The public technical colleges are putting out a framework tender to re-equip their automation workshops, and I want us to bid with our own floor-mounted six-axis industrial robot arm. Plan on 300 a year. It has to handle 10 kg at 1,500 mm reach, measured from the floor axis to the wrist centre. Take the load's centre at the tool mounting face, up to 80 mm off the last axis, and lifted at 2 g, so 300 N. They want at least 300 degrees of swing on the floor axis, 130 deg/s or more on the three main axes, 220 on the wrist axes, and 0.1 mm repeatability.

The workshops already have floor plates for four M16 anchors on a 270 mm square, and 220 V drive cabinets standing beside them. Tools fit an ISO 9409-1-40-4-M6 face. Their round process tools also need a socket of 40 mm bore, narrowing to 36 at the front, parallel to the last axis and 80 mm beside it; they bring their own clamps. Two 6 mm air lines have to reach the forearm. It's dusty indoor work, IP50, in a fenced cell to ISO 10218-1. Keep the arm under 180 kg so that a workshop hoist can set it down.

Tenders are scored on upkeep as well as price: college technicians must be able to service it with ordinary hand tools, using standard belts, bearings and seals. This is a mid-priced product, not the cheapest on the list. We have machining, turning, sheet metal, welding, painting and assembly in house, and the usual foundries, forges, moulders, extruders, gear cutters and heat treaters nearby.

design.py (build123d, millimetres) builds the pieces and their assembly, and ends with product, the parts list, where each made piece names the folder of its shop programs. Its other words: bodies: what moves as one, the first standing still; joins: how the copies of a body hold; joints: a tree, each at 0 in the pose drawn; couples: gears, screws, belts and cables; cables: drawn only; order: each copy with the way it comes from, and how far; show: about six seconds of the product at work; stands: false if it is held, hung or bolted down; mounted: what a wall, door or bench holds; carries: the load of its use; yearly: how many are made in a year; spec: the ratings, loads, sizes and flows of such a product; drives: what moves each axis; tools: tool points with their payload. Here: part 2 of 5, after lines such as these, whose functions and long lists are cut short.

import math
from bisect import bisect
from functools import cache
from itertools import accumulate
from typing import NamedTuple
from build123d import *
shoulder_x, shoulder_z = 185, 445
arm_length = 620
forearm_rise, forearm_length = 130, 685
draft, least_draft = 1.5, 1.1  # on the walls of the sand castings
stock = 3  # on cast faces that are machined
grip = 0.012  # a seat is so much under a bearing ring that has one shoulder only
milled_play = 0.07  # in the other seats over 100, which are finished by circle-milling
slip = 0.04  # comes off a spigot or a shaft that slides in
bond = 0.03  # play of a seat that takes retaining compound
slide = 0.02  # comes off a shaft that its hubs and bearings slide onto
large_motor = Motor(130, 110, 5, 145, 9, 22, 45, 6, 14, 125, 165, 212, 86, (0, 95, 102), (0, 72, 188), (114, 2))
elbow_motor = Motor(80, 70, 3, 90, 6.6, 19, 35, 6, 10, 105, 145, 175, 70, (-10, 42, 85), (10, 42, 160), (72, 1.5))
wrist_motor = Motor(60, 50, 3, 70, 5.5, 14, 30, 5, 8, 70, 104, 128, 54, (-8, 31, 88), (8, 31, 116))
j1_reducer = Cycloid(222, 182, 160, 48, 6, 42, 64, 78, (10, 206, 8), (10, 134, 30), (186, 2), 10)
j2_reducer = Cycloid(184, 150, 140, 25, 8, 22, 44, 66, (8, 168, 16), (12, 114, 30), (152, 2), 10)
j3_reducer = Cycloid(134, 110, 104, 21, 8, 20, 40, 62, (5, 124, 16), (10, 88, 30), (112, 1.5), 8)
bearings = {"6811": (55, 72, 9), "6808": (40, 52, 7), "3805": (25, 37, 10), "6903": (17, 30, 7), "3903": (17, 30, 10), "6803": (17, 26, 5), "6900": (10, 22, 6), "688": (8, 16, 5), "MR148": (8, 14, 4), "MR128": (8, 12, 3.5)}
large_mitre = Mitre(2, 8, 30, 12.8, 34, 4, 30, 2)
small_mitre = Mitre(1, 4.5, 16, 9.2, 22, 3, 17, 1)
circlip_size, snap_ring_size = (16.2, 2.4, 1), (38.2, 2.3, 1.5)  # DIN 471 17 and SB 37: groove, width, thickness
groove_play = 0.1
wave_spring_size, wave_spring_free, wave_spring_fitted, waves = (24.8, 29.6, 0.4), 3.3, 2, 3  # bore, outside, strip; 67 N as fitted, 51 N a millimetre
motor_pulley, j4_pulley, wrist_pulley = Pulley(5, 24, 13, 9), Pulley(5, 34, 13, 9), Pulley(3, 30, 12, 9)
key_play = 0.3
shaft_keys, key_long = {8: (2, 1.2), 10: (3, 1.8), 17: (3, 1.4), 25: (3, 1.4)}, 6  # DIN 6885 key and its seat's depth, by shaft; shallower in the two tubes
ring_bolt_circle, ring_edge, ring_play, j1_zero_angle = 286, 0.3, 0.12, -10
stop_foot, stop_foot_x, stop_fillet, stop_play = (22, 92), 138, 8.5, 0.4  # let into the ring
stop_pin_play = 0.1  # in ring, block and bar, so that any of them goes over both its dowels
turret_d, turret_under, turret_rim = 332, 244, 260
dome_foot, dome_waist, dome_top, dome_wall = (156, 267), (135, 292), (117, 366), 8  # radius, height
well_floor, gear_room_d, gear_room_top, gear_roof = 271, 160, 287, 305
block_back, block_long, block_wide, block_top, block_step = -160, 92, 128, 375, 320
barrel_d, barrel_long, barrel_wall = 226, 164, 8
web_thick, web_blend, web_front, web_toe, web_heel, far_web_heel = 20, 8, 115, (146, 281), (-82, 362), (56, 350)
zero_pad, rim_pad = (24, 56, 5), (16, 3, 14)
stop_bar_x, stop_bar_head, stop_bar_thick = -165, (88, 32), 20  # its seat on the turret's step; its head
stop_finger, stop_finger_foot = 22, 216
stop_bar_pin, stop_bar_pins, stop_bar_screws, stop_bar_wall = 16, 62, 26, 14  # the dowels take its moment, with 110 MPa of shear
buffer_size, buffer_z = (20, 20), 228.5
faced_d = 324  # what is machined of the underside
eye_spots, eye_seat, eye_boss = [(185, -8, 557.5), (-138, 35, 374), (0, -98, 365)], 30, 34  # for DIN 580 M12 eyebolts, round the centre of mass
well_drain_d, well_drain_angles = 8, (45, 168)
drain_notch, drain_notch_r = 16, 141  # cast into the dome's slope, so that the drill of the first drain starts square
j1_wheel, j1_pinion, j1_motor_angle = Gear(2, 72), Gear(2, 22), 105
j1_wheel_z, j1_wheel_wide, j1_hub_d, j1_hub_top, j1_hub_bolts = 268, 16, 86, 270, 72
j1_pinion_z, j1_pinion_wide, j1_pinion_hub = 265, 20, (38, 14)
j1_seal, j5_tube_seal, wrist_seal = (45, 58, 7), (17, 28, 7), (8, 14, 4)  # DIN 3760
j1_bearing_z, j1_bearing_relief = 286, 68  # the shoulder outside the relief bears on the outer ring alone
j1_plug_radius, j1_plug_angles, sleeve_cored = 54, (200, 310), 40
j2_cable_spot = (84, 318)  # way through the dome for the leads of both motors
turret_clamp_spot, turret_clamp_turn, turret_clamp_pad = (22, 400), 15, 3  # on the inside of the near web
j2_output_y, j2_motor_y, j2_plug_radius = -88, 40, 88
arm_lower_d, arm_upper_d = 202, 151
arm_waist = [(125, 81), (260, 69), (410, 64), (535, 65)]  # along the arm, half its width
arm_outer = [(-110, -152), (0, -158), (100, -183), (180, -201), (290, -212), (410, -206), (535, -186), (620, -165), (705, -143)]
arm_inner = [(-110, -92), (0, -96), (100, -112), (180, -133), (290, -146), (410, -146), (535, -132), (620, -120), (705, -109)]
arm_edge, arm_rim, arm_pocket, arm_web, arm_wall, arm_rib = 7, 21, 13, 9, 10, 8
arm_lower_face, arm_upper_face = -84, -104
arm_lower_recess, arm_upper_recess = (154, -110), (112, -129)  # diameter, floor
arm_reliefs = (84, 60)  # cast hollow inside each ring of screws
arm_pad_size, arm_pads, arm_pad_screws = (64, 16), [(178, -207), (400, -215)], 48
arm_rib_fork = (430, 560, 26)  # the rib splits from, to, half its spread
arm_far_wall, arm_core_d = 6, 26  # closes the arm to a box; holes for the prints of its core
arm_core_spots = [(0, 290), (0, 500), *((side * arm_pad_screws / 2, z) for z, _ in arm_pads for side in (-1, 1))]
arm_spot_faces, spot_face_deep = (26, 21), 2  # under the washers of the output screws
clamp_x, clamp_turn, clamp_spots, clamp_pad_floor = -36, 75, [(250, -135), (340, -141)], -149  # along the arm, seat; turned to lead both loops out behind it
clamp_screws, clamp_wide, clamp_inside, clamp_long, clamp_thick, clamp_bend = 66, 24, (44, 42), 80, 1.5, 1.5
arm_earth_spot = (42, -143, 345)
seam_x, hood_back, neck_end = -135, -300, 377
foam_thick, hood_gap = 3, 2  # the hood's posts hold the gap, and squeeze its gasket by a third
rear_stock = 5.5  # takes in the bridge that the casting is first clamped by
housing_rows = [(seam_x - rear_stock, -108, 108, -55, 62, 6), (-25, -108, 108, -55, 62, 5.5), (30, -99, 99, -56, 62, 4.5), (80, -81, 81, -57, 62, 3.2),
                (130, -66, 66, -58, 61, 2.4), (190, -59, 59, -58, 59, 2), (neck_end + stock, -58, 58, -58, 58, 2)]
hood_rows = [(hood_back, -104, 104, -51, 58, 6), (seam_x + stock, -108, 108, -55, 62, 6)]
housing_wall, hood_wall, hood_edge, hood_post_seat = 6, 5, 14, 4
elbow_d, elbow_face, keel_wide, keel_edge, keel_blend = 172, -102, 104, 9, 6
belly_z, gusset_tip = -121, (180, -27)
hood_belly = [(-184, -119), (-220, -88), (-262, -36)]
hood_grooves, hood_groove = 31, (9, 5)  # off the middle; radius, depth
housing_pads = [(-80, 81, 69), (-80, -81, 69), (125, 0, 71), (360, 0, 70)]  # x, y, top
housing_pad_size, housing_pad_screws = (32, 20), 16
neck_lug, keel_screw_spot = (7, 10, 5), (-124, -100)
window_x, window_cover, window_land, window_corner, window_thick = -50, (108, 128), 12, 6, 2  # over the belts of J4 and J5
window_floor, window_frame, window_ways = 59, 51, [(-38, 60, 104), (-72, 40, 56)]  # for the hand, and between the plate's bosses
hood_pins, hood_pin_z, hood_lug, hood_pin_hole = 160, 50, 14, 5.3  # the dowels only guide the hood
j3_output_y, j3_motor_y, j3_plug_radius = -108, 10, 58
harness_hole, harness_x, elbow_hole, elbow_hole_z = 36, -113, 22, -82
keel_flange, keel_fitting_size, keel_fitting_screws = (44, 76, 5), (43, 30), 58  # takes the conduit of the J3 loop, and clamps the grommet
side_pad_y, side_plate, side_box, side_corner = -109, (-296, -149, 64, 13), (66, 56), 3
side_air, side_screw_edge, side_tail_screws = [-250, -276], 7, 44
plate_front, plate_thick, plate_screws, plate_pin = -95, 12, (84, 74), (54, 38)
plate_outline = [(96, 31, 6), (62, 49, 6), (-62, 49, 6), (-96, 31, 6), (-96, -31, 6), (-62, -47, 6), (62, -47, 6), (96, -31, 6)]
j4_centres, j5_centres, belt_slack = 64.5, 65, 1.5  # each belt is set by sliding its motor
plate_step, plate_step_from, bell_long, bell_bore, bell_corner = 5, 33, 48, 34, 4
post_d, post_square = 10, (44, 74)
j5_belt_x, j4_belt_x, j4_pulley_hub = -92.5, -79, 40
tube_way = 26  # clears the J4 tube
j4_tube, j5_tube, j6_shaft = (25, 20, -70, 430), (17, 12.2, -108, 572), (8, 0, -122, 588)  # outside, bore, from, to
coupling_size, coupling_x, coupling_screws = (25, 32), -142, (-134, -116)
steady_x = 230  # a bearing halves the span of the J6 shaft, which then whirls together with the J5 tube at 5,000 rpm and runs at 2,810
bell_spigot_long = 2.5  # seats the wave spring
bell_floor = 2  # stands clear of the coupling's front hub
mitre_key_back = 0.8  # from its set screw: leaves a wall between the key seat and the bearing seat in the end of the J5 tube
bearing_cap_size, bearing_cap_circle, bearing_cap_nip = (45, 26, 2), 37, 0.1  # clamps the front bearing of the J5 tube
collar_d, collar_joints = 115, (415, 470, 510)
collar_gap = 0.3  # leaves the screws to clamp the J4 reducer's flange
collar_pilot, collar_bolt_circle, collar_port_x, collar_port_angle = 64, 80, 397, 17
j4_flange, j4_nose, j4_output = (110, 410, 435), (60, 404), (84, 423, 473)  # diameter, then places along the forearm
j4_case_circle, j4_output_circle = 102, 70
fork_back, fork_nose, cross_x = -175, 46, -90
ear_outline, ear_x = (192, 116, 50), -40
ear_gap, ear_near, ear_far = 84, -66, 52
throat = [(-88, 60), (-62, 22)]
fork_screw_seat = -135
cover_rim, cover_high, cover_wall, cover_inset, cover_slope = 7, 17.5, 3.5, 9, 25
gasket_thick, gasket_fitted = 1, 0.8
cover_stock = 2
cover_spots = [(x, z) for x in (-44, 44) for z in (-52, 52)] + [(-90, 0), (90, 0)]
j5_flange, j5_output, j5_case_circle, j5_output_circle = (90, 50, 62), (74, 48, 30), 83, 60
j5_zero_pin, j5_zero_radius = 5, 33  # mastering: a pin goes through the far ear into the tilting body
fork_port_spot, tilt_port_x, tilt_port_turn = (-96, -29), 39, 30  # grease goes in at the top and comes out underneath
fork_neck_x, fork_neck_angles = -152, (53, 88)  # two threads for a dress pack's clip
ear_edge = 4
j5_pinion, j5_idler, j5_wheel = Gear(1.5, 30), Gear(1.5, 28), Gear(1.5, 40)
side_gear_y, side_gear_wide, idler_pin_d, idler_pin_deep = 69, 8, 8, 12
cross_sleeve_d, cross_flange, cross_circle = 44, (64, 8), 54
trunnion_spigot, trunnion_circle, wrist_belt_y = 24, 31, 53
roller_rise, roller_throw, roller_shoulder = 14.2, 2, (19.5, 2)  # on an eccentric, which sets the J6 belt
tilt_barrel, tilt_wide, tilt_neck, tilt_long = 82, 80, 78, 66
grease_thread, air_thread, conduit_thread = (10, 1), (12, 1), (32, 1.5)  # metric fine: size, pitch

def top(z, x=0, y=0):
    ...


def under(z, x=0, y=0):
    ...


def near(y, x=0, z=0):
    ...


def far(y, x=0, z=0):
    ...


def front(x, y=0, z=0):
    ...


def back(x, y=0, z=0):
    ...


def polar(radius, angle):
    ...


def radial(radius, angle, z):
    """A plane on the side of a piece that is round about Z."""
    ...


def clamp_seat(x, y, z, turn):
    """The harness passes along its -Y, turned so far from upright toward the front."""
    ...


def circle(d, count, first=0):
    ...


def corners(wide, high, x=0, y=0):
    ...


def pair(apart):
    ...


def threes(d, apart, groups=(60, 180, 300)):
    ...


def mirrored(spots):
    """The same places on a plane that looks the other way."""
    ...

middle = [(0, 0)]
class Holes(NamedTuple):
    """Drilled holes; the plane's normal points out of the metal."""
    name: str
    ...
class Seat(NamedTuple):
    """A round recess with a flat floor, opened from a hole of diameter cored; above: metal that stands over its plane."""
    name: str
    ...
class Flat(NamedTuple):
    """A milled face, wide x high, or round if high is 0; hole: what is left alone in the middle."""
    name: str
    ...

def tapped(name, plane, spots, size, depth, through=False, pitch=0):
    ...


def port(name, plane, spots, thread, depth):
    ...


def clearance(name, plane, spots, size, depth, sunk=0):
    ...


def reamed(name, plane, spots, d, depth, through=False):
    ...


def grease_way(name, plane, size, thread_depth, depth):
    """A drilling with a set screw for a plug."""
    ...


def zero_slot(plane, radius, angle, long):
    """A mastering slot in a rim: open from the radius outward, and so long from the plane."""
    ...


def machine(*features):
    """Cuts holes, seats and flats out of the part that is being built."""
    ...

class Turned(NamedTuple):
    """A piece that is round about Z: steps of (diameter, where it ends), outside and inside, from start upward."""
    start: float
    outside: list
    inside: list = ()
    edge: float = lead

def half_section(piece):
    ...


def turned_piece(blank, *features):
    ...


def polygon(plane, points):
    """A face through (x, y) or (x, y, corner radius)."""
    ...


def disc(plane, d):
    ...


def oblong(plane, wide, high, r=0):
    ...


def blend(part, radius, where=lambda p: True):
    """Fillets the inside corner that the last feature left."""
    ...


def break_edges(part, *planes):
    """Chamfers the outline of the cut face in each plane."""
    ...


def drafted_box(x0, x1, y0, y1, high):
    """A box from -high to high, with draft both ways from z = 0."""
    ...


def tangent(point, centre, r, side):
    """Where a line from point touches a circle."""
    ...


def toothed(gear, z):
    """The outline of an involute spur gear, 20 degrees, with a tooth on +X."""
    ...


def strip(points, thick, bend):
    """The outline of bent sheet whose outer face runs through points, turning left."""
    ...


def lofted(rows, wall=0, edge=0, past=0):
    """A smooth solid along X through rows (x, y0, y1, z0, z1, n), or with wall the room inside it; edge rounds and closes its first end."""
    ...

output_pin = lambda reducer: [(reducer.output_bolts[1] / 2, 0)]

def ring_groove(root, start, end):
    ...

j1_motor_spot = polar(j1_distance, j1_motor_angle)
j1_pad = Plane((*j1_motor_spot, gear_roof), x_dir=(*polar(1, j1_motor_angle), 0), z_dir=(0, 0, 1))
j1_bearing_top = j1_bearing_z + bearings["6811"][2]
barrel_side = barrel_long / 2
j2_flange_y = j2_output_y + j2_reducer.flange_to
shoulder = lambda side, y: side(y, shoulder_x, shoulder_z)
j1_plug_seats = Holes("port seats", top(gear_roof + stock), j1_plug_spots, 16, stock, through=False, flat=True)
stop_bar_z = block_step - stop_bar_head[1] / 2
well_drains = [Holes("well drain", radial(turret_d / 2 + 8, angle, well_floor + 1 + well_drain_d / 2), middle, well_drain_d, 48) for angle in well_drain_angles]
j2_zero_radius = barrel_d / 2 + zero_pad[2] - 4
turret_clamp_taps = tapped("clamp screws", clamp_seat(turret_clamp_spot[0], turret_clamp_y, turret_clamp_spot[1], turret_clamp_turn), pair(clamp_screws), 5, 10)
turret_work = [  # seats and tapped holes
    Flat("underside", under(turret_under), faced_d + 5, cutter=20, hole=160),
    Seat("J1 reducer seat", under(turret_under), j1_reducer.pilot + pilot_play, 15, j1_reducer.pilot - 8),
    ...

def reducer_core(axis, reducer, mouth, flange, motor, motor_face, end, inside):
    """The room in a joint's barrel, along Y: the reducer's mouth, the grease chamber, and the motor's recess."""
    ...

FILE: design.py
def web_outline(rear):
    """A side web: from its rear foot up to the barrel, and from under the barrel down to the toe."""
    centre, r = (shoulder_x, shoulder_z), barrel_d / 2 - 4
    return [rear, (rear[0], dome_waist[1]), (60, turret_rim - 4), (web_toe[0] - 3, turret_rim - 4), (*web_toe, 25), tangent(web_toe, centre, r, 1), centre, tangent(rear, centre, r, -1)]


def eye_bosses():
    """Takes the bosses of the eyebolts out of a core."""
    for x, y, z in eye_spots:
        extrude(disc(top(z - eye_boss, x, y), eye_seat), eye_boss + 1, mode=Mode.SUBTRACT)


@cache
def turret_outside():
    dome = [(0, turret_under), (turret_d / 2 + 0.2, turret_under), (turret_d / 2 - 0.3, turret_rim + 2, 6), (*dome_foot, 12), (*dome_waist, 40), (*dome_top, 9), (0, dome_top[1])]
    with BuildPart() as turret:
        revolve(polygon(Plane.XZ, dome), Axis.Z)
        with BuildPart() as block:
            extrude(oblong(top(turret_under, block_back + block_long / 2 - 2), block_long, block_wide + 2, 14), block_top - turret_under, taper=least_draft)
            fillet(block.edges().group_by(Axis.Z)[-1], 6)
        blend(turret, 4, lambda p: p.Z > well_floor - 1)
        extrude(oblong(near(barrel_side - web_thick, web_front + 50, 330), 100, 124, 8), barrel_long - 2 * web_thick, mode=Mode.SUBTRACT)
        with BuildPart() as barrel:
            extrude(disc(shoulder(near, 0), barrel_d + 2), barrel_side, both=True, taper=least_draft)
            fillet(barrel.edges().group_by(Axis.Y)[-1], 5)
        for rear, y, way in ((web_heel, web_thick - barrel_side, -1), (far_web_heel, barrel_side - web_thick, 1)):
            with BuildPart() as web:
                extrude(polygon(near(y), web_outline(rear)), web_thick - 0.5, dir=(0, way, 0), taper=draft)
                fillet(web.faces().sort_by(Axis.Y)[-(way > 0)].edges(), 4)
        with BuildPart() as root:  # the near web blends into the dome
            revolve(polygon(Plane.XZ, dome), Axis.Z)
            extrude(oblong(near(web_thick - barrel_side, 0, dome_waist[1]), turret_d + 60, 240), web_thick - 0.5)
            blend(root, web_blend, lambda p: p.Y < 1 - barrel_side and p.Z > turret_rim + 6)
            extrude(Face(polygon(near(web_thick / 2 - barrel_side), web_outline(web_heel)).outer_wire().offset_2d(-5)), web_thick + web_blend, dir=(0, -1, 0), mode=Mode.INTERSECT)
        extrude(oblong(near(barrel_side - 5, web_front - 5, 335), 10, 140), barrel_long - 10)  # cross wall
        with BuildPart() as step:
            extrude(oblong(top(turret_under, block_back + 22), 64, block_wide - 6, 10), block_step - turret_under, taper=least_draft)
            fillet(step.edges().group_by(Axis.Z)[-1], 3)
        extrude(oblong(top(shoulder_z + barrel_d / 2 - 8, shoulder_x, zero_pad[1] / 2 + 3 - barrel_side), *zero_pad[:2], 3), 8 + zero_pad[2])
        extrude(oblong(top(turret_under, turret_d / 2 + rim_pad[1] - 8), 16, rim_pad[0], 2).rotate(Axis.Z, j1_zero_angle), rim_pad[2], taper=draft)
        extrude(oblong(turret_clamp_taps.plane, clamp_long + 4, clamp_wide + 6, 4), -2 * turret_clamp_pad)
        notch = oblong(top(well_floor - 1, drain_notch_r + drain_notch), 2 * drain_notch, drain_notch, 3)
        extrude(notch.rotate(Axis.Z, well_drain_angles[0]), drain_notch, taper=-draft, mode=Mode.SUBTRACT)
        extrude(disc(under(turret_under), faced_d), stock, taper=draft)
        extrude(oblong(j1_pad.offset(turret_rim - 6 - gear_roof), large_motor.frame, large_motor.frame, 12), gear_roof - turret_rim + 6 + stock)  # motor pedestal
    return turret.part


@cache
def turret_rooms():
    """The cable well, the gear room and the barrel's room."""
    with BuildPart() as well:
        hat = gear_room_d / 2 + dome_wall
        revolve(polygon(Plane.XZ, [(0, gear_roof + stock), (73, gear_roof + stock), (76, gear_room_top + dome_wall), (hat, gear_room_top + dome_wall, 6), (hat + 1, well_floor, 4),
                                   (dome_waist[0] - dome_wall + 2, well_floor, 4), (dome_waist[0] - dome_wall - 1, dome_waist[1]), (dome_top[0] - dome_wall - 2, dome_top[1] - 8), (dome_top[0] - 22, dome_top[1] - 6),
                                   (dome_top[0] - 22, dome_top[1] + 30), (0, dome_top[1] + 30)]), Axis.Z)
        for floor, long in ((well_floor + 1, 50), (gear_roof + 6, 70)):
            extrude(oblong(top(floor, block_back + 9 + long / 2), long, block_wide - 20, 10), block_top - 10 - floor)
        extrude(oblong(top(well_floor - 5, web_front + 40), 100, 300), 200, mode=Mode.SUBTRACT)
        extrude(polygon(near(web_thick - barrel_side), web_outline(web_heel)), web_thick, mode=Mode.SUBTRACT)
        extrude(disc(shoulder(near, 0), barrel_d + 4), barrel_side, both=True, mode=Mode.SUBTRACT)
        extrude(oblong(j1_pad.offset(-50), large_motor.frame, large_motor.frame, 12), 50 + stock, mode=Mode.SUBTRACT)
        extrude(disc(far(50, *j2_cable_spot), harness_hole), 70)
        extrude(oblong(j1_pad.offset(stock), 146, 190, 12).moved(Pos(*polar(8, j1_motor_angle + 90))), 100)
        eye_bosses()
    with BuildPart() as gears:
        revolve(polygon(Plane.XZ, [(0, turret_under - 30), (j1_reducer.pilot / 2 - 3, turret_under - 30), (j1_reducer.pilot / 2 - 4, turret_under + 16), (gear_room_d / 2, turret_under + 24), (gear_room_d / 2, gear_room_top, 4),
                                   (47, gear_room_top), (44, gear_room_top - stock), (sleeve_cored / 2, gear_room_top - stock), (sleeve_cored / 2, gear_roof + stock), (0, gear_roof + stock)]), Axis.Z)
        extrude(disc(top(turret_under + 12, *j1_motor_spot), 58), 17)  # 4 under the end of the motor shaft
        extrude(disc(top(turret_under + 28, *j1_motor_spot), large_motor.spigot - 8), gear_roof + stock - turret_under - 28)
        revolve(polygon(Plane.XZ, [(118, turret_under - 30), (turret_d / 2 - 9, turret_under - 30), (turret_d / 2 - 10, turret_rim - 4, 4), (119, turret_rim + 3, 4)]).rotate(Axis.Z, j1_motor_angle + 25), Axis.Z, 310)
    with BuildPart() as barrel:
        add(reducer_core((shoulder_x, shoulder_z), j2_reducer, -barrel_side, j2_flange_y, large_motor, j2_motor_y, barrel_side, barrel_d / 2 - barrel_wall))
        eye_bosses()
    return well.part, gears.part, barrel.part


@cache
def turret_casting():
    with BuildPart() as turret:
        add(turret_outside())
        for room in turret_rooms():
            add(room, mode=Mode.SUBTRACT)
    return turret.part


def make_turret():
    with BuildPart() as turret:
        add(turret_casting())
        machine(j1_plug_seats, *turret_work, turret_clamp_taps, *well_drains)
    return turret.part


# the stop bar lies on its seat, with Y pointing down its finger
stop_bar_half = [(stop_finger / 2, stop_bar_z - stop_finger_foot, 2), (stop_finger / 2, stop_bar_head[1] / 2, stop_fillet), *((stop_bar_head[0] / 2, side * stop_bar_head[1] / 2, 6) for side in (1, -1))]
stop_bar_outline = stop_bar_half + [(-x, y, r) for x, y, r in stop_bar_half[::-1]]
stop_bar_holes = clearance("screws", top(stop_bar_thick), pair(stop_bar_screws), 8, stop_bar_thick)
stop_bar_pin_holes = reamed("dowels", top(stop_bar_thick), pair(stop_bar_pins), stop_bar_pin + stop_pin_play, stop_bar_thick, through=True)
buffer_planes = [side(way * stop_finger / 2, stop_bar_z - buffer_z, stop_bar_thick / 2) for side, way in ((front, 1), (back, -1))]
buffer_tap = tapped("buffer studs", buffer_planes[0], middle, 6, stop_finger, through=True)


def make_stop_bar():
    with BuildPart() as bar:
        extrude(polygon(Plane.XY, stop_bar_outline), stop_bar_thick)
        machine(stop_bar_holes, stop_bar_pin_holes, buffer_tap)
    return bar.part


j1_wheel_top = j1_wheel_z + j1_wheel_wide
j1_wheel_blank = Turned(j1_wheel_z, [(j1_wheel.tip, j1_wheel_top), (60, j1_bearing_z), (bearings["6811"][0] - slide, j1_bearing_top - 0.5)], [(j1_hub_d, j1_hub_top), (j1_reducer.hollow, j1_bearing_top - 0.5)])
j1_wheel_holes = clearance("hub screws", top(j1_wheel_top), circle(j1_hub_bolts, 6), 5, j1_wheel_top - j1_hub_top, sunk=5.5)


def spur_gear(gear, blank, teeth_from, teeth_to, *features):
    with BuildPart() as wheel:
        revolve(half_section(blank), Axis.Z)
        extrude(Face(Wire.make_circle(gear.tip / 2 + 1, top(teeth_from)), [toothed(gear, teeth_from).outer_wire()]), teeth_to - teeth_from, dir=(0, 0, 1), mode=Mode.SUBTRACT)
        machine(*features)
    return wheel.part


def make_j1_wheel():
    return spur_gear(j1_wheel, j1_wheel_blank, j1_wheel_z, j1_wheel_top, j1_wheel_holes)


key_high = lambda motor: motor.shaft / 2 + motor.key * 0.4  # DIN 6885 key, from the axis
j1_pinion_long = j1_pinion_wide + j1_pinion_hub[1]
j1_pinion_blank = Turned(0, [(j1_pinion.tip, j1_pinion_wide), (j1_pinion_hub[0], j1_pinion_long)], [(large_motor.shaft, j1_pinion_long)])
j1_pinion_screw = tapped("set screw", radial(j1_pinion_hub[0] / 2, 0, j1_pinion_long - 7), middle, 5, 8.5, through=True)


def keyway(motor, start, long):
    extrude(oblong(top(start, (key_high(motor) + key_play) / 2), key_high(motor) + key_play, motor.key), long, mode=Mode.SUBTRACT)


def make_j1_pinion():
    with BuildPart() as pinion:
        add(spur_gear(j1_pinion, j1_pinion_blank, 0, j1_pinion_wide, j1_pinion_screw))
        keyway(large_motor, 0, j1_pinion_long)
    return pinion.part


# ================================================================ lower arm
j2_output_holes, j3_output_holes = (
    clearance(name, near(floor, z=z), threes(*reducer.output_bolts[1:]), reducer.output_bolts[0], face - floor)._replace(sink=d, sunk=spot_face_deep) for name, reducer, floor, face, z, d in (
        ("J2 screws", j2_reducer, arm_lower_recess[1], j2_output_y, 0, arm_spot_faces[0]), ("J3 screws", j3_reducer, arm_upper_recess[1], j3_output_y, arm_length, arm_spot_faces[1])))
j3_zero_radius = elbow_d / 2 - 3
arm_earth = tapped("earth screw", far(arm_earth_spot[1], *arm_earth_spot[::2]), middle, 5, 12, through=True)
arm_clamp_seats = [clamp_seat(clamp_x, y, z, way * clamp_turn) for (z, y), way in zip(clamp_spots, (1, -1))]
arm_hubs = far(arm_lower_face), far(arm_upper_face, z=arm_length)
arm_work = [  # the far side
    Flat("shoulder hub", arm_hubs[0], arm_lower_d + 12, cutter=20, hole=130),
    Seat("J2 output seat", far(arm_lower_face), j2_reducer.carrier + milled_play, arm_lower_face - j2_output_y, arm_reliefs[0] - 6, above=stock),
    Flat("elbow hub", arm_hubs[1], arm_upper_d + 12, cutter=20, hole=94),
    Seat("J3 output seat", far(arm_upper_face, z=arm_length), j3_reducer.carrier + milled_play, arm_upper_face - j3_output_y, arm_reliefs[1] - 6, above=stock),
    reamed("J2 dowel", far(j2_output_y), output_pin(j2_reducer), j2_reducer.dowel, j2_output_holes.depth, through=True),
    reamed("J3 dowel", far(j3_output_y, z=arm_length), output_pin(j3_reducer), j3_reducer.dowel, j3_output_holes.depth, through=True),
    zero_slot(far(arm_lower_face), j2_zero_radius, -90, 12),
    zero_slot(far(arm_upper_face, z=arm_length), j3_zero_radius, 90, 12),
    *(f for seat in arm_clamp_seats for f in (Flat("clamp seat", seat, clamp_long + 9, clamp_wide + 12, cutter=20), tapped("clamp screws", seat, pair(clamp_screws), 5, 18, through=True))),
    Flat("earth seat", arm_earth.plane, 24, cutter=20),
    arm_earth,
    j2_output_holes,
    j3_output_holes,
]
arm_pad_taps = [tapped("conduit clamp screws", near(y, z=z), pair(arm_pad_screws), 6, 30, through=True) for z, y in arm_pads]


def arm_plan(y, inset):
    """The arm seen along its axes: two round ends and a waist."""
    lower, upper = arm_lower_d / 2 - inset, arm_upper_d / 2 - inset
    foot, head = polar(lower, 18), polar(upper, -12)
    flank = [foot, *((half - inset, z) for z, half in arm_waist), (head[0], arm_length + head[1])]
    sides = [Edge.make_spline([Vector(side * x, y, z) for x, z in flank], [Vector(-side * math.sin(a), 0, math.cos(a)) for a in map(math.radians, (18, -12))]) for side in (1, -1)]
    ends = [Edge.make_three_point_arc(sides[0] @ t, (0, y, z), sides[1] @ t) for t, z in ((0, -lower), (1, arm_length + upper))]
    return Wire([sides[0], ends[1], sides[1], ends[0]])


def arm_tapered(y0, y1, inset0, inset1):
    return Solid.make_loft([arm_plan(y0, inset0), arm_plan(y1, inset1)], ruled=True)


def arm_side(bow, shift, to):
    """All that lies between the bowed face, moved by shift, and the plane y = to."""
    with BuildPart() as side:
        with BuildSketch(front(-arm_lower_d)):
            with BuildLine():
                face = Spline(*((y + shift, z) for z, y in bow))
                Polyline(face @ 1, (to, bow[-1][0]), (to, bow[0][0]), face @ 0)
            make_face()
        extrude(amount=2 * arm_lower_d, dir=(1, 0, 0))
    return side.part


arm_parting, arm_beyond = arm_lower_face + stock, -230


@cache
def arm_outside():
    """The arm as the cope forms it: solid down to the parting."""
    with BuildPart() as arm:
        add(arm_tapered(arm_parting, arm_beyond, -1, 2))
        add(arm_side(arm_outer, 0, 0), mode=Mode.INTERSECT)
        fillet(arm.faces().sort_by(Axis.Y)[0].edges(), arm_edge)
        with BuildPart(mode=Mode.SUBTRACT) as pocket:
            add(arm_tapered(arm_beyond, arm_parting, arm_rim - 3, arm_rim + 3))
            add(arm_side(arm_outer, arm_pocket, arm_beyond - 10), mode=Mode.INTERSECT)
            fillet(pocket.faces().sort_by(Axis.Y)[-1].edges(), 3)
            extrude(oblong(near(0, z=arm_length / 2), arm_lower_d, arm_length - 20), -arm_beyond + 10, mode=Mode.INTERSECT)
            start, end, spread = arm_rib_fork
            with BuildPart(mode=Mode.SUBTRACT):
                half = arm_rib / 2 + 2
                rib = [(half, 0), (half, start), (spread + half, end + 20), (spread - half - 1, end + 20), (0, start + 45), (half + 1 - spread, end + 20), (-spread - half, end + 20), (-half, start), (-half, 0)]
                extrude(polygon(near(-140), rib), 80, taper=least_draft)
                add(arm_side(arm_outer, 5, arm_beyond - 10), mode=Mode.SUBTRACT)
        for z, y in arm_pads:
            extrude(oblong(near(y + 30, z=z), arm_pad_size[0] + 2, arm_pad_size[1] + 2, 5), 30, taper=2)
        for (d, floor), z in ((arm_lower_recess, 0), (arm_upper_recess, arm_length)):
            revolve(polygon(top(z), [(0, floor), (d / 2 - 0.5, floor, 2), (d / 2 + 2.5, arm_beyond), (0, arm_beyond)]), Axis((0, 0, z), (0, 1, 0)), mode=Mode.SUBTRACT)
    return arm.part


@cache
def arm_room():
    """What the core forms: the hollow of the box, and the far side with its hubs and pads."""
    with BuildPart() as room:
        add(arm_tapered(arm_beyond, arm_parting + 10, arm_wall + 3, arm_wall))
        add(arm_side(arm_outer, arm_pocket + arm_web, 0), mode=Mode.INTERSECT)
        extrude(oblong(near(0, z=arm_length / 2), arm_lower_d, arm_length - 20), -arm_beyond, mode=Mode.INTERSECT)
        fillet(room.faces().sort_by(Axis.Y)[0].edges().sort_by(SortBy.LENGTH)[-2:], 4)
        add(arm_side(arm_inner, -arm_far_wall, arm_parting + 25), mode=Mode.SUBTRACT)
        add(arm_side(arm_inner, 0, arm_parting + 25))
        for x, z in arm_core_spots:
            extrude(disc(near(arm_parting, x, z), arm_core_d), arm_parting - min(y for _, y in arm_inner) + 2 * arm_far_wall)
        for d, y, z in ((arm_lower_d + 6, arm_lower_face, 0), (arm_upper_d + 6, arm_upper_face, arm_length)):
            extrude(disc(near(y + stock, z=z), d), 140, mode=Mode.SUBTRACT)
        for d, y, z in zip(arm_reliefs, (j2_output_y, j3_output_y), (0, arm_length)):
            extrude(disc(near(arm_parting + 10, z=z), d), arm_parting + 12 - y)
        for y, z in ((arm_lower_face, j2_zero_radius - 6), (arm_upper_face, arm_length - j3_zero_radius + 6)):
            extrude(oblong(near(y - 1, z=z), zero_pad[0], 20, 3), 36, mode=Mode.SUBTRACT)
        for seat in arm_clamp_seats:
            extrude(oblong(seat.offset(stock), clamp_long + 4, clamp_wide + 6, 5), clamp_pad_floor - seat.origin.Y - stock, mode=Mode.SUBTRACT)
        extrude(disc(arm_earth.plane.offset(stock), 16), -10, mode=Mode.SUBTRACT)
    return room.part


@cache
def arm_casting():
    with BuildPart() as arm:
        add(arm_outside())
        add(arm_room(), mode=Mode.SUBTRACT)
    return arm.part


def make_lower_arm():
    with BuildPart() as arm:
        add(arm_casting())
        machine(*arm_work, *arm_pad_taps)
        break_edges(arm, *arm_hubs, *arm_clamp_seats, arm_earth.plane)
    return arm.part


clamp_half = clamp_inside[0] / 2 + clamp_thick
clamp_outline = [(clamp_long / 2, clamp_thick), (clamp_half, clamp_thick), (clamp_half, clamp_inside[1] + clamp_thick),
                 (-clamp_half, clamp_inside[1] + clamp_thick), (-clamp_half, clamp_thick), (-clamp_long / 2, clamp_thick)]
clamp_holes = clearance("screws", top(clamp_thick), pair(clamp_screws), 5, clamp_thick)


def make_harness_clamp():
    with BuildPart() as clamp:
        extrude(polygon(Plane.XZ, strip(clamp_outline, clamp_thick, clamp_bend)), clamp_wide / 2, both=True)
        machine(clamp_holes)
    return clamp.part


# ================================================================ forearm: X along axis 4, the origin above axis 3
keel_side = keel_wide / 2
j3_flange_y = j3_output_y + j3_reducer.flange_to
elbow = lambda side, y: side(y, 0, -forearm_rise)
plate_back = plate_front - plate_thick
plate_spots = corners(*plate_screws)
collar_spots = circle(collar_bolt_circle, 6)
j3_plugs = port("grease ports", elbow(far, j3_motor_y), circle(2 * j3_plug_radius, 2), grease_thread, 11)
plate_pin_spots = [plate_pin, tuple(-v for v in plate_pin)]
plate_pins = reamed("plate dowels", back(plate_front), plate_pin_spots, 5, 10)
hood_pin_spots = [(y, hood_pin_z) for y, _ in pair(hood_pins)]
housing_hood_pins = reamed("hood dowels", back(seam_x), mirrored(hood_pin_spots), 5, 11)
collar_pin = reamed("collar dowel", front(neck_end), [polar(collar_bolt_circle / 2, 30)], 6, 11)
window_screws = [side - window_land for side in window_cover]
window_spots = corners(*window_screws) + pair(window_screws[0]) + [(0, y) for y, _ in pair(window_screws[1])]
keel_wall = lambda side, x, z: Plane(Pos(x, side * keel_side, 0) * Rot(-side * least_draft, 0, 0) * Pos(0, 0, z) * Rot(-side * 90, 0, 0))
keel_tap = tapped("dress pack screw", keel_wall(-1, *keel_screw_spot), middle, 6, housing_wall, through=True)
elbow_way = Holes("elbow motor leads", keel_wall(1, harness_x, elbow_hole_z), middle, elbow_hole, housing_wall + 1)
housing_work = [
    Flat("hood face", back(seam_x, z=-28), 300, 260, over=rear_stock),
    *(Flat("plate boss", back(plate_front, y, z), 19, cutter=16) for y, z in plate_spots),
    tapped("plate screws", back(plate_front), plate_spots, 6, 14),
    plate_pins,
    housing_hood_pins,
    collar_pin,
    Flat("cover seat", top(window_floor, window_x), *(side + 1 for side in window_cover), cutter=2 * window_corner),
    *(Flat("belt window", top(window_frame - 2, x), long, wide, cutter=2 * window_corner, over=window_floor - window_frame + 2) for x, long, wide in window_ways),
    tapped("belt cover screws", top(window_floor, window_x), window_spots, 4, window_floor - window_frame, through=True),
    zero_slot(elbow(near, elbow_face), j3_zero_radius, -90, 10),
    Flat("neck face", front(neck_end), 190),
    Seat("collar seat", front(neck_end), collar_pilot, 20, collar_pilot - 8),
    tapped("collar screws", front(neck_end), collar_spots, 6, 16),
    Flat("J3 flange seat", elbow(near, j3_flange_y), j3_reducer.flange + 6, cutter=20, hole=j3_reducer.pilot - 14),
    Seat("J3 reducer seat", elbow(near, j3_flange_y), j3_reducer.pilot + milled_play, 27, j3_reducer.pilot - 8),
    tapped("J3 case screws", elbow(near, j3_flange_y), circle(*j3_reducer.case_bolts[1:]), 5, 13),
    Flat("J3 motor pad", elbow(far, j3_motor_y), 144, cutter=20, hole=50),
    Seat("J3 motor seat", elbow(far, j3_motor_y), elbow_motor.spigot, 25, elbow_motor.spigot - 8),
    tapped("J3 motor screws", elbow(far, j3_motor_y), circle(elbow_motor.bolt_circle, 4, 45), 6, 13),
    j3_plugs,
]
keel_entry = under(belly_z, harness_x)
keel_fitting_spots = [(0, y) for y, _ in pair(keel_fitting_screws)]
housing_jig_work = [
    Holes("harness hole", keel_entry, middle, harness_hole, housing_wall + 1),
    tapped("conduit fitting screws", keel_entry, keel_fitting_spots, 4, housing_wall, through=True),
    elbow_way,
    keel_tap,
    *(tapped("accessory screws", top(z, x, y), pair(housing_pad_screws), 5, 8) for x, y, z in housing_pads),
]


def keel(outline, wall, edge, rear_taper=0):
    """The narrow body under the housing or the hood: a side outline between two drafted faces."""
    lean = math.tan(math.radians(least_draft)) * 215
    ends = [polygon(front(x), [(half, 0), (-half, 0), (lean - half, -215), (half - lean, -215)]).outer_wire()
            for x, half in ((seam_x - 200, keel_side - wall - rear_taper), (seam_x + 400, keel_side - wall + 2 * rear_taper))]
    with BuildPart() as body:
        extrude(outline, keel_wide, both=True)
        add(Solid.make_loft(ends, ruled=True), mode=Mode.INTERSECT)
        flanks = body.faces().sort_by(Axis.Y)
        fillet([e for e in flanks[0].edges() + flanks[-1].edges() if e.center().Z < -30 and abs(e.center().X - seam_x) > 15], edge)
    return body.part


def housing_keel(wall=0, past=0):
    centre, r, tip = (0, -forearm_rise), elbow_d / 2 - 3 - wall, (gusset_tip[0] - 1.3 * wall, gusset_tip[1])
    rear = seam_x - rear_stock - past
    outline = [(rear, -10), (rear, belly_z + wall), (0, belly_z + wall), tangent(tip, centre, r, -1), tip, (tip[0], -10)]
    return keel(polygon(near(0), outline), wall, keel_edge - wall)


@cache
def housing_outside():
    with BuildPart() as housing:
        add(lofted(housing_rows))
        add(housing_keel())
        blend(housing, keel_blend, lambda p: p.X > seam_x - stock)
        with BuildPart() as barrel:
            extrude(disc(elbow(near, keel_side + 1), elbow_d), keel_side + 1 - elbow_face)
            fillet(barrel.edges().group_by(Axis.Y)[-1], 3)
        for x, y, z in housing_pads:
            with BuildPart() as pad:
                extrude(oblong(top(z - 22, x, y), housing_pad_size[0] - 4 * (y == 0), housing_pad_size[1] + 2, 5), 22, taper=3)
                fillet(pad.edges().group_by(Axis.Z)[-1], 2)
        extrude(oblong(top(housing_rows[-1][4] - 2, neck_end - neck_lug[0] / 2), neck_lug[0] + 2, neck_lug[1], 2), neck_lug[2] + 2, taper=3)
    return housing.part


def hood_lugs(start, long):
    """Takes the lugs for the hood's dowels out of a core."""
    for y, z in hood_pin_spots:
        with BuildSketch(front(start, y, z + 1.5)) as lug:
            SlotOverall(hood_lug + 3, hood_lug, rotation=90)
        extrude(lug.sketch, long, dir=(1, 0, 0), mode=Mode.SUBTRACT)


@cache
def housing_rooms():
    """The room for belts and shafts, and the elbow barrel's room."""
    with BuildPart() as room:
        add(lofted(housing_rows, housing_wall, past=20))
        add(housing_keel(housing_wall, past=19))
        extrude(disc(elbow(near, keel_side + 10), elbow_d - 2), keel_wide + 70, mode=Mode.SUBTRACT)
        revolve(polygon(Plane.XY, [(neck_end - 38, 62), (neck_end - 22, collar_pilot / 2 - 4), (neck_end + 30, collar_pilot / 2 - 4), (neck_end + 30, 62)]), Axis.X, mode=Mode.SUBTRACT)
        for y, z in plate_spots:
            extrude(oblong(front(plate_front + 1, y + math.copysign(5, y), z + math.copysign(9, z)), 27, 35, 7), 22, mode=Mode.SUBTRACT)
            extrude(disc(front(plate_front - stock, y, z), 16), 5, mode=Mode.SUBTRACT)
        for x, y, z in housing_pads[:3]:
            extrude(oblong(top(z - 17, x, y), 28, 14, 6), 17, mode=Mode.SUBTRACT)
        with BuildPart(mode=Mode.SUBTRACT):
            extrude(oblong(top(window_frame, window_x), *window_cover, window_corner), window_floor - window_frame)
            for x, long, wide in window_ways:
                extrude(oblong(top(window_frame, x), long - 2 * stock, wide - 2 * stock, window_corner), window_floor - window_frame, mode=Mode.SUBTRACT)
        hood_lugs(seam_x - rear_stock, rear_stock + hood_lug + 2)
    barrel = reducer_core((0, -forearm_rise), j3_reducer, elbow_face, j3_flange_y, elbow_motor, j3_motor_y, keel_side, elbow_d / 2 - 8)
    return room.part, barrel


@cache
def housing_casting():
    with BuildPart() as housing:
        add(housing_outside())
        for room in housing_rooms():
            add(room, mode=Mode.SUBTRACT)
    return housing.part


def make_forearm_housing():
    with BuildPart() as housing:
        add(housing_casting())
        machine(*housing_work, *housing_jig_work)
        break_edges(housing, back(seam_x))
    return housing.part


window_holes = clearance("cover screws", top(window_thick), window_spots, 4, window_thick)


def make_belt_cover():
    with BuildPart() as cover:
        extrude(oblong(Plane.XY, *window_cover, window_corner), window_thick)
        machine(window_holes)
    return cover.part


def make_belt_cover_gasket():
    with BuildPart() as gasket:
        extrude(oblong(Plane.XY, *window_cover, window_corner), gasket_thick)
        extrude(oblong(Plane.XY, *(side - 2 * window_land for side in window_cover), window_corner), gasket_thick, mode=Mode.SUBTRACT)
        machine(window_holes)
    return gasket.part


hood_parting = seam_x + stock - 0.2
post_spots = corners(*post_square)
box_x = side_plate[1] - side_box[0] / 2
side_box_spots = corners(side_box[0] - 2 * side_screw_edge, side_plate[2] - 2 * side_screw_edge, box_x)
side_tail_spots = [(side_plate[0] + side_screw_edge, side * side_tail_screws / 2) for side in (-1, 1)]
side_air_spots = [(x, 0) for x in side_air]
hood_holes = clearance("post screws", back(hood_back), post_spots, 5, hood_wall + 4)
hood_work = [
    Flat("rim", front(seam_x - hood_gap, z=-28), 300, 260, over=stock + hood_gap),
    Holes("post seats", front(hood_back + hood_post_seat + 8), post_spots, post_d + 2, 8, through=False, flat=True),
    hood_holes,
    Holes("dowels", front(seam_x - hood_gap), hood_pin_spots, hood_pin_hole, 9, through=False),
    Flat("side pad", near(side_pad_y, -216), 240, 130, over=6),
    Seat("conduit way", near(side_pad_y, box_x), 30, 12, fit=False),
    Holes("air ways", near(side_pad_y), side_air_spots, 15, 12),
    tapped("conduit box screws", near(side_pad_y), side_box_spots + side_tail_spots, 4, 14, through=True),
]


def hood_keel(wall=0, past=0):
    rim = seam_x + stock + past
    outline = [(rim, -10), (hood_belly[-1][0] + 1.3 * wall, -10), *((x + wall * 0.6, z + wall, *r) for (x, z), r in zip(hood_belly[::-1], ((), (25,), (20,)))), (rim, belly_z + wall)]
    return keel(polygon(near(0), outline), wall, keel_edge - wall, rear_taper=4)


def hood_groove_cutter(y, grow):
    radius, depth = hood_groove
    ends = [disc(front(x, y, z + radius - depth), 2 * (radius + grow)).outer_wire() for x, z in ((hood_back - 10, hood_rows[0][4] - 0.5), (seam_x + 15, hood_rows[1][4] + 0.5))]
    return Solid.make_loft(ends)


@cache
def hood_outside():
    with BuildPart() as hood:
        add(lofted(hood_rows, edge=hood_edge))
        add(hood_keel(past=1))
        blend(hood, keel_blend, lambda p: p.X < seam_x)
        pad = [oblong(front(x, y / 2 - 45), -y - 90, high, 3).outer_wire() for x, y, high in ((side_plate[0] - 1, side_pad_y - 1.5, side_plate[2]), (seam_x + stock + 2, side_pad_y - 4.7, side_plate[2] + 6.5))]
        add(Solid.make_loft(pad, ruled=True))
        add([hood_groove_cutter(y, 0) for y in (-hood_grooves, hood_grooves)], mode=Mode.SUBTRACT)
        split(bisect_by=back(hood_parting))
    return hood.part

@cache
def hood_room():
    with BuildPart() as room:
        add(lofted(hood_rows, hood_wall, hood_edge, past=8))
        add(hood_keel(hood_wall, past=7))
        add([hood_groove_cutter(y, hood_wall - 1) for y in (-hood_grooves, hood_grooves)], mode=Mode.SUBTRACT)
        hood_lugs(seam_x - hood_gap - hood_lug, hood_lug + hood_gap + stock)
    return room.part


@cache
def hood_casting():
    with BuildPart() as hood:
        add(hood_outside())
        add(hood_room(), mode=Mode.SUBTRACT)
    return hood.part


def make_motor_hood():
    with BuildPart() as hood:
        add(hood_casting())
        machine(*hood_work)
    return hood.part


def make_hood_gasket():
    seam = front(seam_x)
    with BuildPart() as gasket:
        extrude(seam.to_local_coords(housing_casting().intersect(oblong(seam, 400, 400))[0]), foam_thick, dir=(0, 0, -1))
        machine(clearance("dowels", top(0), hood_pin_spots, 5, foam_thick))
    return gasket.part


side_plate_top, side_box_top = side_pad_y - side_plate[3], side_pad_y - side_box[1]
side_box_holes = clearance("box screws", near(side_box_top), side_box_spots, 4, side_box[1], sunk=3)
side_tail_holes = clearance("tail screws", near(side_plate_top), side_tail_spots, 4, side_plate[3], sunk=3)
side_box_work = [
    side_box_holes,
    side_tail_holes,
    port("air couplings", near(side_plate_top), side_air_spots, air_thread, side_plate[3]),
    port("conduit thread", near(side_box_top, box_x), middle, conduit_thread, 12),
    Seat("room", far(side_pad_y, box_x), 48, side_box[1] - 12, fit=False),
]


def make_conduit_box():
    with BuildPart() as box:
        extrude(oblong(near(side_pad_y, (side_plate[0] + side_plate[1]) / 2), side_plate[1] - side_plate[0], side_plate[2], side_corner), side_plate[3])
        extrude(oblong(near(side_pad_y, box_x), side_box[0], side_plate[2], side_corner), side_box[1])
        machine(*side_box_work)
    return box.part


# ---------------------------------------------------------------- wrist motors, belts and shafts
bell_back = plate_back - bell_long
motor_seats = {"j4": (plate_back + plate_step, j4_centres), "j5": (plate_back, -j5_centres), "j6": (bell_back, 0)}
wrist_motor_spots = circle(wrist_motor.bolt_circle, 4, 45)
# The J5 tube is located at its front bearing. The housing outgrows it by 0.2, so the rear bearing slides in the plate, before a wave spring.
bell_nose = plate_back + bell_spigot_long
rear_bearing_x = bell_nose + wave_spring_fitted
front_bearing_x = forearm_length + cross_x - large_mitre.seat - bearings["3903"][2]
sliding_seat = Seat("bearing seat", back(plate_back), bearings["6903"][1] + slide, plate_thick + 0.5)
sliding_seat_mouth = sliding_seat._replace(plane=front(plate_front))
plate_holes = clearance("plate screws", back(plate_back), plate_spots, 6, plate_thick, sunk=plate_step)
plate_post_holes = clearance("post screws", front(plate_front), post_spots, 5, plate_thick)
plate_work = [
    Flat("J4 motor step", back(plate_back + plate_step, plate_step_from + 42), 84, 130, cutter=20, over=plate_step),
    *(f for x, y in (motor_seats["j4"], motor_seats["j5"]) for f in (
        Seat("motor way", back(x, y), wrist_motor.spigot + belt_slack, plate_front - x + 0.5, fit=False),
        tapped("motor screws", back(x, y), wrist_motor_spots, 4, plate_front - x, through=True))),
    sliding_seat,
    tapped("bell screws", back(plate_back), wrist_motor_spots, 5, plate_thick, through=True),
    plate_holes,
    reamed("dowels", back(plate_back), plate_pin_spots, 5, plate_thick, through=True),
    plate_post_holes._replace(plane=back(plate_back)),
]


def make_motor_plate():
    with BuildPart() as plate:
        extrude(polygon(front(plate_back), plate_outline), plate_thick)
        machine(*plate_work, sliding_seat_mouth)
    return plate.part


bell_work = [
    Seat("coupling room", back(bell_back), bell_bore, bell_long - bell_floor, fit=False),
    Seat("shaft way", back(plate_back - bell_floor), 25, bell_floor + bell_spigot_long + 1, fit=False),
    Seat("motor seat", back(bell_back), wrist_motor.spigot, wrist_motor.spigot_high + 1, bell_bore),
    clearance("motor screws", back(bell_back), wrist_motor_spots, 5, bell_long),
    Holes("set screw way", under(-wrist_motor.frame / 2, coupling_screws[1]), middle, 8, (wrist_motor.frame - bell_bore) / 2 + 1),
]
bell_spigot = bearings["6903"][1] - slip


def make_motor_bell():
    with BuildPart() as bell:
        extrude(oblong(front(bell_back), wrist_motor.frame, wrist_motor.frame, bell_corner), bell_long)
        extrude(disc(front(plate_back), bell_spigot), bell_spigot_long)
        chamfer(bell.edges().group_by(Axis.X)[-1], 0.3)
        machine(*bell_work)
    return bell.part


post_long = plate_back - hood_back - hood_post_seat
post_blank = Turned(0, [(post_d, post_long)])
post_taps = [tapped("screw", plane, middle, 5, 13) for plane in (under(0), top(post_long))]


def make_hood_post():
    return turned_piece(post_blank, *post_taps)


def key_top(d):
    """How far a shaft's key stands from the axis."""
    size, deep = shaft_keys[d]
    return d / 2 - deep + size


def key_seat(d, z):
    """On the +X side, under the set screw of a hub."""
    size, deep = shaft_keys[d]
    return Flat("key seat", radial(d / 2 - deep, 0, z), key_long, size, cutter=size, over=deep)


def hub_keyway(d, start, long):
    extrude(oblong(top(start, (key_top(d) + key_play) / 2), key_top(d) + key_play, shaft_keys[d][0]), long, mode=Mode.SUBTRACT)


cross_along = forearm_length + cross_x
j4_pulley_screw_x = j4_belt_x + 22
j4_tube_blank = Turned(j4_tube[2], [(j4_tube[0] - slide, j4_tube[3])], [(j4_tube[1], j4_tube[3])])
j4_tube_keys = [key_seat(j4_tube[0], z) for z in (j4_pulley_screw_x, collar_port_x)]
tube_bearing = bearings["MR148"]
j5_pulley_screw_x = j5_belt_x + motor_pulley.wide / 2
j5_tube_blank = Turned(j5_tube[2], [(j5_tube[0] - slide, j5_tube[3])],
                       [(tube_bearing[1] + bond, j5_tube[2] + tube_bearing[2]), (j5_tube[1], j5_tube[3] - tube_bearing[2]), (tube_bearing[1] + bond, j5_tube[3])], 0.3)
j5_tube_keys = [key_seat(j5_tube[0], z) for z in (j5_pulley_screw_x, cross_along - large_mitre.screw_at - mitre_key_back)]
steady_way = Holes("way for retaining compound", radial(j5_tube[0] / 2, 0, steady_x), middle, 2, j5_tube[0])  # in at one side, until it shows at the other
circlip_x = [rear_bearing_x + bearings["6903"][2], front_bearing_x - circlip_size[2]]
j5_tube_grooves = [(circlip_size[0], start, start + circlip_size[2] + groove_play) for start in (circlip_x[0] - groove_play, circlip_x[1])]
j6_shaft_blank = Turned(j6_shaft[2], [(j6_shaft[0] - slide, j6_shaft[3])], edge=0.4)
j6_shaft_keys = [key_seat(j6_shaft[0], z) for z in (coupling_screws[1], cross_along - small_mitre.screw_at)]


def make_j4_tube():
    return turned_piece(j4_tube_blank, *j4_tube_keys)


def make_j5_tube():
    with BuildPart() as tube:
        add(turned_piece(j5_tube_blank, *j5_tube_keys, steady_way))
        for groove in j5_tube_grooves:
            ring_groove(*groove)
    return tube.part


def make_j6_shaft():
    return turned_piece(j6_shaft_blank, *j6_shaft_keys)


# ---------------------------------------------------------------- collar: round about Z, which lies along the forearm
rear_collar = Turned(neck_end - 4, [(collar_pilot - slip, neck_end), (collar_d, collar_joints[0])], [(44, j4_nose[1] - 1), (j4_nose[0] + 2, j4_flange[1]), (j4_flange[0], collar_joints[0])])
rear_collar_holes = clearance("housing screws", top(j4_flange[1]), collar_spots, 6, j4_flange[1] - neck_end, sunk=17)
rear_collar_taps = tapped("reducer screws", top(j4_flange[1]), circle(j4_case_circle, 12), 4, 11)
rear_collar_pin = collar_pin._replace(plane=top(j4_flange[1]), depth=j4_flange[1] - neck_end, through=True)
collar_ports = [tapped("port", radial(collar_d / 2, 180 + a, collar_port_x), middle, 8, collar_d / 2 - 21, through=True) for a in (-collar_port_angle, collar_port_angle)]
mid_collar = Turned(collar_joints[0] + collar_gap, [(collar_d, collar_joints[1])], [(j4_flange[0] + 0.1, j4_flange[2]), (j4_output[0] + 4, collar_joints[1])])
mid_collar_holes = clearance("reducer screws", top(collar_joints[1]), circle(j4_case_circle, 12), 4, collar_joints[1] - j4_flange[2], sunk=19)
j4_zero_radius, j4_zero_angle = collar_d / 2 - 3, -75
mid_collar_slot = zero_slot(top(collar_joints[1]), j4_zero_radius, j4_zero_angle, 8)
bearing_cap_x = front_bearing_x + bearings["3903"][2]
nose_end = bearing_cap_x - bearing_cap_nip
nose_seal_x = circlip_x[1] - 1 - j5_tube_seal[2]
front_collar = Turned(collar_joints[1] + 1, [(collar_d, collar_joints[2]), (fork_nose - slip, nose_end)],
                      [(j4_output[0], j4_output[2]), (tube_way, nose_seal_x), (j5_tube_seal[1], front_bearing_x), (bearings["3903"][1] - grip, nose_end)])
fork_spots = [polar(j4_output_circle / 2, a + b) for a in (90, 270) for b in (-30, 0, 30)]
front_collar_holes = clearance("fork screws", top(collar_joints[2]), fork_spots, 5, collar_joints[2] - j4_output[2])
fork_pin_spot = [(j4_output_circle / 2, 0)]
front_collar_work = [reamed("dowels", under(j4_output[2]), fork_pin_spot, 5, front_collar_holes.depth, through=True), zero_slot(under(front_collar.start), j4_zero_radius, -j4_zero_angle, 8)]
bearing_cap_holes = clearance("screws", top(bearing_cap_size[2]), circle(bearing_cap_circle, 4, 45), 3, bearing_cap_size[2])
nose_taps = tapped("bearing cap screws", top(nose_end), bearing_cap_holes.spots, 3, 7)


def make_rear_collar():
    return turned_piece(rear_collar, rear_collar_holes, rear_collar_taps, rear_collar_pin, *collar_ports)


def make_reducer_collar():
    return turned_piece(mid_collar, mid_collar_holes, mid_collar_slot)


def make_front_collar():
    return turned_piece(front_collar, front_collar_holes, *front_collar_work, nose_taps)


def make_bearing_cap():
    outside, bore, thick = bearing_cap_size
    with BuildPart() as plate:
        with BuildSketch():
            Circle(outside / 2)
            Circle(bore / 2, mode=Mode.SUBTRACT)
        extrude(amount=thick)
        machine(bearing_cap_holes)
    return plate.part


# ================================================================ wrist: X along axis 4, the origin at the wrist centre
ear_inside = ear_gap / 2
tilt_side = tilt_wide / 2
idler_reach = (j5_pinion.radius + j5_idler.radius, j5_idler.radius + j5_wheel.radius)
idler_angle = math.degrees(math.acos((idler_reach[0] ** 2 + cross_x ** 2 - idler_reach[1] ** 2) / (2 * idler_reach[0] * -cross_x)))
idler_spot = (cross_x + polar(idler_reach[0], idler_angle)[0], polar(idler_reach[0], idler_angle)[1])
trunnion_spots = circle(trunnion_circle, 4, 45)
roller_spot = (-cross_x / 2, roller_rise)
fork_holes = Holes("fork screws", front(throat[1][0]), fork_spots, 5.5, throat[1][0] - fork_back, sink=9.5, sunk=throat[1][0] - fork_screw_seat)
fork_ports = [grease_way("grease port", side(way * ear_outline[1] / 2, fork_port_spot[0], fork_port_spot[1]), 6, 10, (ear_outline[1] - cross_sleeve_d) / 2 + 1) for side, way in ((top, 1), (under, -1))]
fork_neck_taps = [tapped("dress pack clip", Plane(Rot(angle, 0, 0) * Pos(fork_neck_x, 0, collar_d / 2)), middle, 6, 10) for angle in fork_neck_angles]
j5_zero_hole = reamed("mastering hole", far(ear_far), [(0, j5_zero_radius)], j5_zero_pin, ear_far - ear_inside, through=True)
fork_work = [  # under the covers
    Flat("back", back(fork_back), 190, over=4),
    Seat("collar seat", back(fork_back), fork_nose, cross_x + 14 - fork_back, fork_nose - 8),
    fork_holes,
    reamed("dowel", back(fork_back), fork_pin_spot, 5, 9),
    Flat("near ear", near(ear_near, ear_x), 280, 200, over=5),
    Seat("J5 output way", near(ear_near), j5_output[0] + 2, -ear_near - ear_inside + 1, fit=False),
    Seat("J5 reducer seat", near(ear_near), j5_flange[0], -ear_near - j5_flange[1], j5_output[0] + 2),
    tapped("J5 case screws", near(-j5_flange[1]), circle(j5_case_circle, 8, 22.5), 3, j5_flange[1] - ear_inside, through=True),
    Seat("cross flange room", near(ear_near, cross_x), cross_flange[0] + 0.5, cross_flange[1], fit=False),
    Seat("cross sleeve seat", near(ear_near + cross_flange[1], cross_x), cross_sleeve_d, -ear_near - cross_flange[1] - 8, cross_sleeve_d - 8),
    tapped("cross sleeve screws", near(ear_near + cross_flange[1], cross_x), circle(cross_circle, 4, 45), 3, 9),
    Holes("idler pin", near(ear_near), [idler_spot], idler_pin_d, idler_pin_deep + 2, through=False, reamed=True),
    tapped("near cover screws", near(ear_near, ear_x), cover_spots, 3, 9),
    Flat("far ear", far(ear_far, ear_x), 280, 200, over=5),
    Seat("trunnion bearing seat", far(ear_far), bearings["6808"][1] - grip, ear_far - ear_inside + 1),
    Seat("sleeve room", far(ear_far, cross_x), bearings["6808"][0] + 1, ear_far - tilt_side, fit=False),
    Seat("sleeve seat", far(tilt_side, cross_x), trunnion_spigot, tilt_side - 15),
    tapped("sleeve screws", far(tilt_side, cross_x), trunnion_spots, 3, 9),
    tapped("eccentric screw", far(ear_far, cross_x), [(roller_spot[0] + roller_throw, roller_rise)], 4, ear_far - ear_inside + 0.5, through=True),
    tapped("far cover screws", far(ear_far, ear_x), cover_spots, 3, 6),
    j5_zero_hole,
]


@cache
def fork_casting():
    lean = math.tan(math.radians(1.2)) * ear_outline[1] / 2
    high = ear_outline[1] / 2 + 1
    (x0, z0), (x1, z1) = throat
    mouth = [(x0, z0), (x1, z1, 8), (x1 + 0.6, 0), (x1, -z1, 8), (x0, -z0), (70, -z0), (70, z0)]
    between_ears = [(ear_inside, 0), (ear_inside + lean, high), (-ear_inside - lean, high), (-ear_inside, 0), (-ear_inside - lean, -high), (ear_inside + lean, -high)]
    with BuildPart() as fork:
        extrude(oblong(near(ear_far + 5, ear_x), *ear_outline), ear_far - ear_near + 10)
        extrude(polygon(front(0), [(ear_far + stock + lean, 0), (ear_far + stock, high), (ear_near - stock, high), (ear_near - stock - lean, 0), (ear_near - stock, -high), (ear_far + stock, -high)]),
                ear_outline[0], both=True, mode=Mode.INTERSECT)
        with BuildPart():
            extrude(disc(front(fork_back - 2 * stock), collar_d - 0.5), throat[0][0] - 8 - fork_back + 2 * stock)
            add(drafted_box(fork_back - 2, 0, ear_near, ear_far - 2, high), mode=Mode.INTERSECT)
        with BuildPart(mode=Mode.SUBTRACT):
            extrude(polygon(near(0), mouth), ear_gap, both=True)
            extrude(polygon(front(0), between_ears), 100, both=True, mode=Mode.INTERSECT)
        with BuildPart(mode=Mode.SUBTRACT):  # rounds the far ear's inner edge
            extrude(polygon(near(0), mouth), -ear_inside - lean - ear_edge - 1)
            with BuildPart(mode=Mode.SUBTRACT) as ear:
                extrude(oblong(near(ear_far, ear_x), *ear_outline), ear_far)
                extrude(polygon(front(0), between_ears), ear_outline[0], both=True, mode=Mode.SUBTRACT)
                fillet([edge for edge in ear.edges() if edge.center().Y < ear_inside + lean and abs(edge.center().Z) > 1], ear_edge)
    return fork.part


def make_wrist_fork():
    with BuildPart() as fork:
        add(fork_casting())
        machine(*fork_work, *fork_ports, *fork_neck_taps)
    return fork.part


cover_holes = clearance("cover screws", top(cover_rim), cover_spots, 3, cover_rim, sunk=2.5)
cover_work = [Flat("rim", under(0), 280, 200, over=cover_stock), cover_holes]


def cover_level(z, inset):
    return oblong(top(z), ear_outline[0] - 2 * inset, ear_outline[1] - 2 * inset, ear_outline[2] - inset)


@cache
def cover_outside():
    with BuildPart() as cover:
        extrude(cover_level(-cover_stock, 0), cover_rim + cover_stock, taper=2)
        fillet(cover.edges().group_by(Axis.Z)[-1], 1.5)
        with BuildPart() as crown:
            extrude(cover_level(cover_rim, cover_inset + 1), cover_high - cover_rim, taper=cover_slope)
            fillet(crown.edges().group_by(Axis.Z)[-1], 4)
        fillet(cover.faces().filter_by(Plane.XY).sort_by(Axis.Z)[1].inner_wires()[0].edges(), 2)
    return cover.part


@cache
def cover_room():
    """Room for the gears or the belt."""
    with BuildPart() as room:
        extrude(cover_level(-cover_stock, cover_inset + 2), cover_high - cover_wall + cover_stock, taper=17)
        fillet(room.edges().group_by(Axis.Z)[-1], 3)
    return room.part


@cache
def cover_casting():
    with BuildPart() as cover:
        add(cover_outside())
        add(cover_room(), mode=Mode.SUBTRACT)
    return cover.part
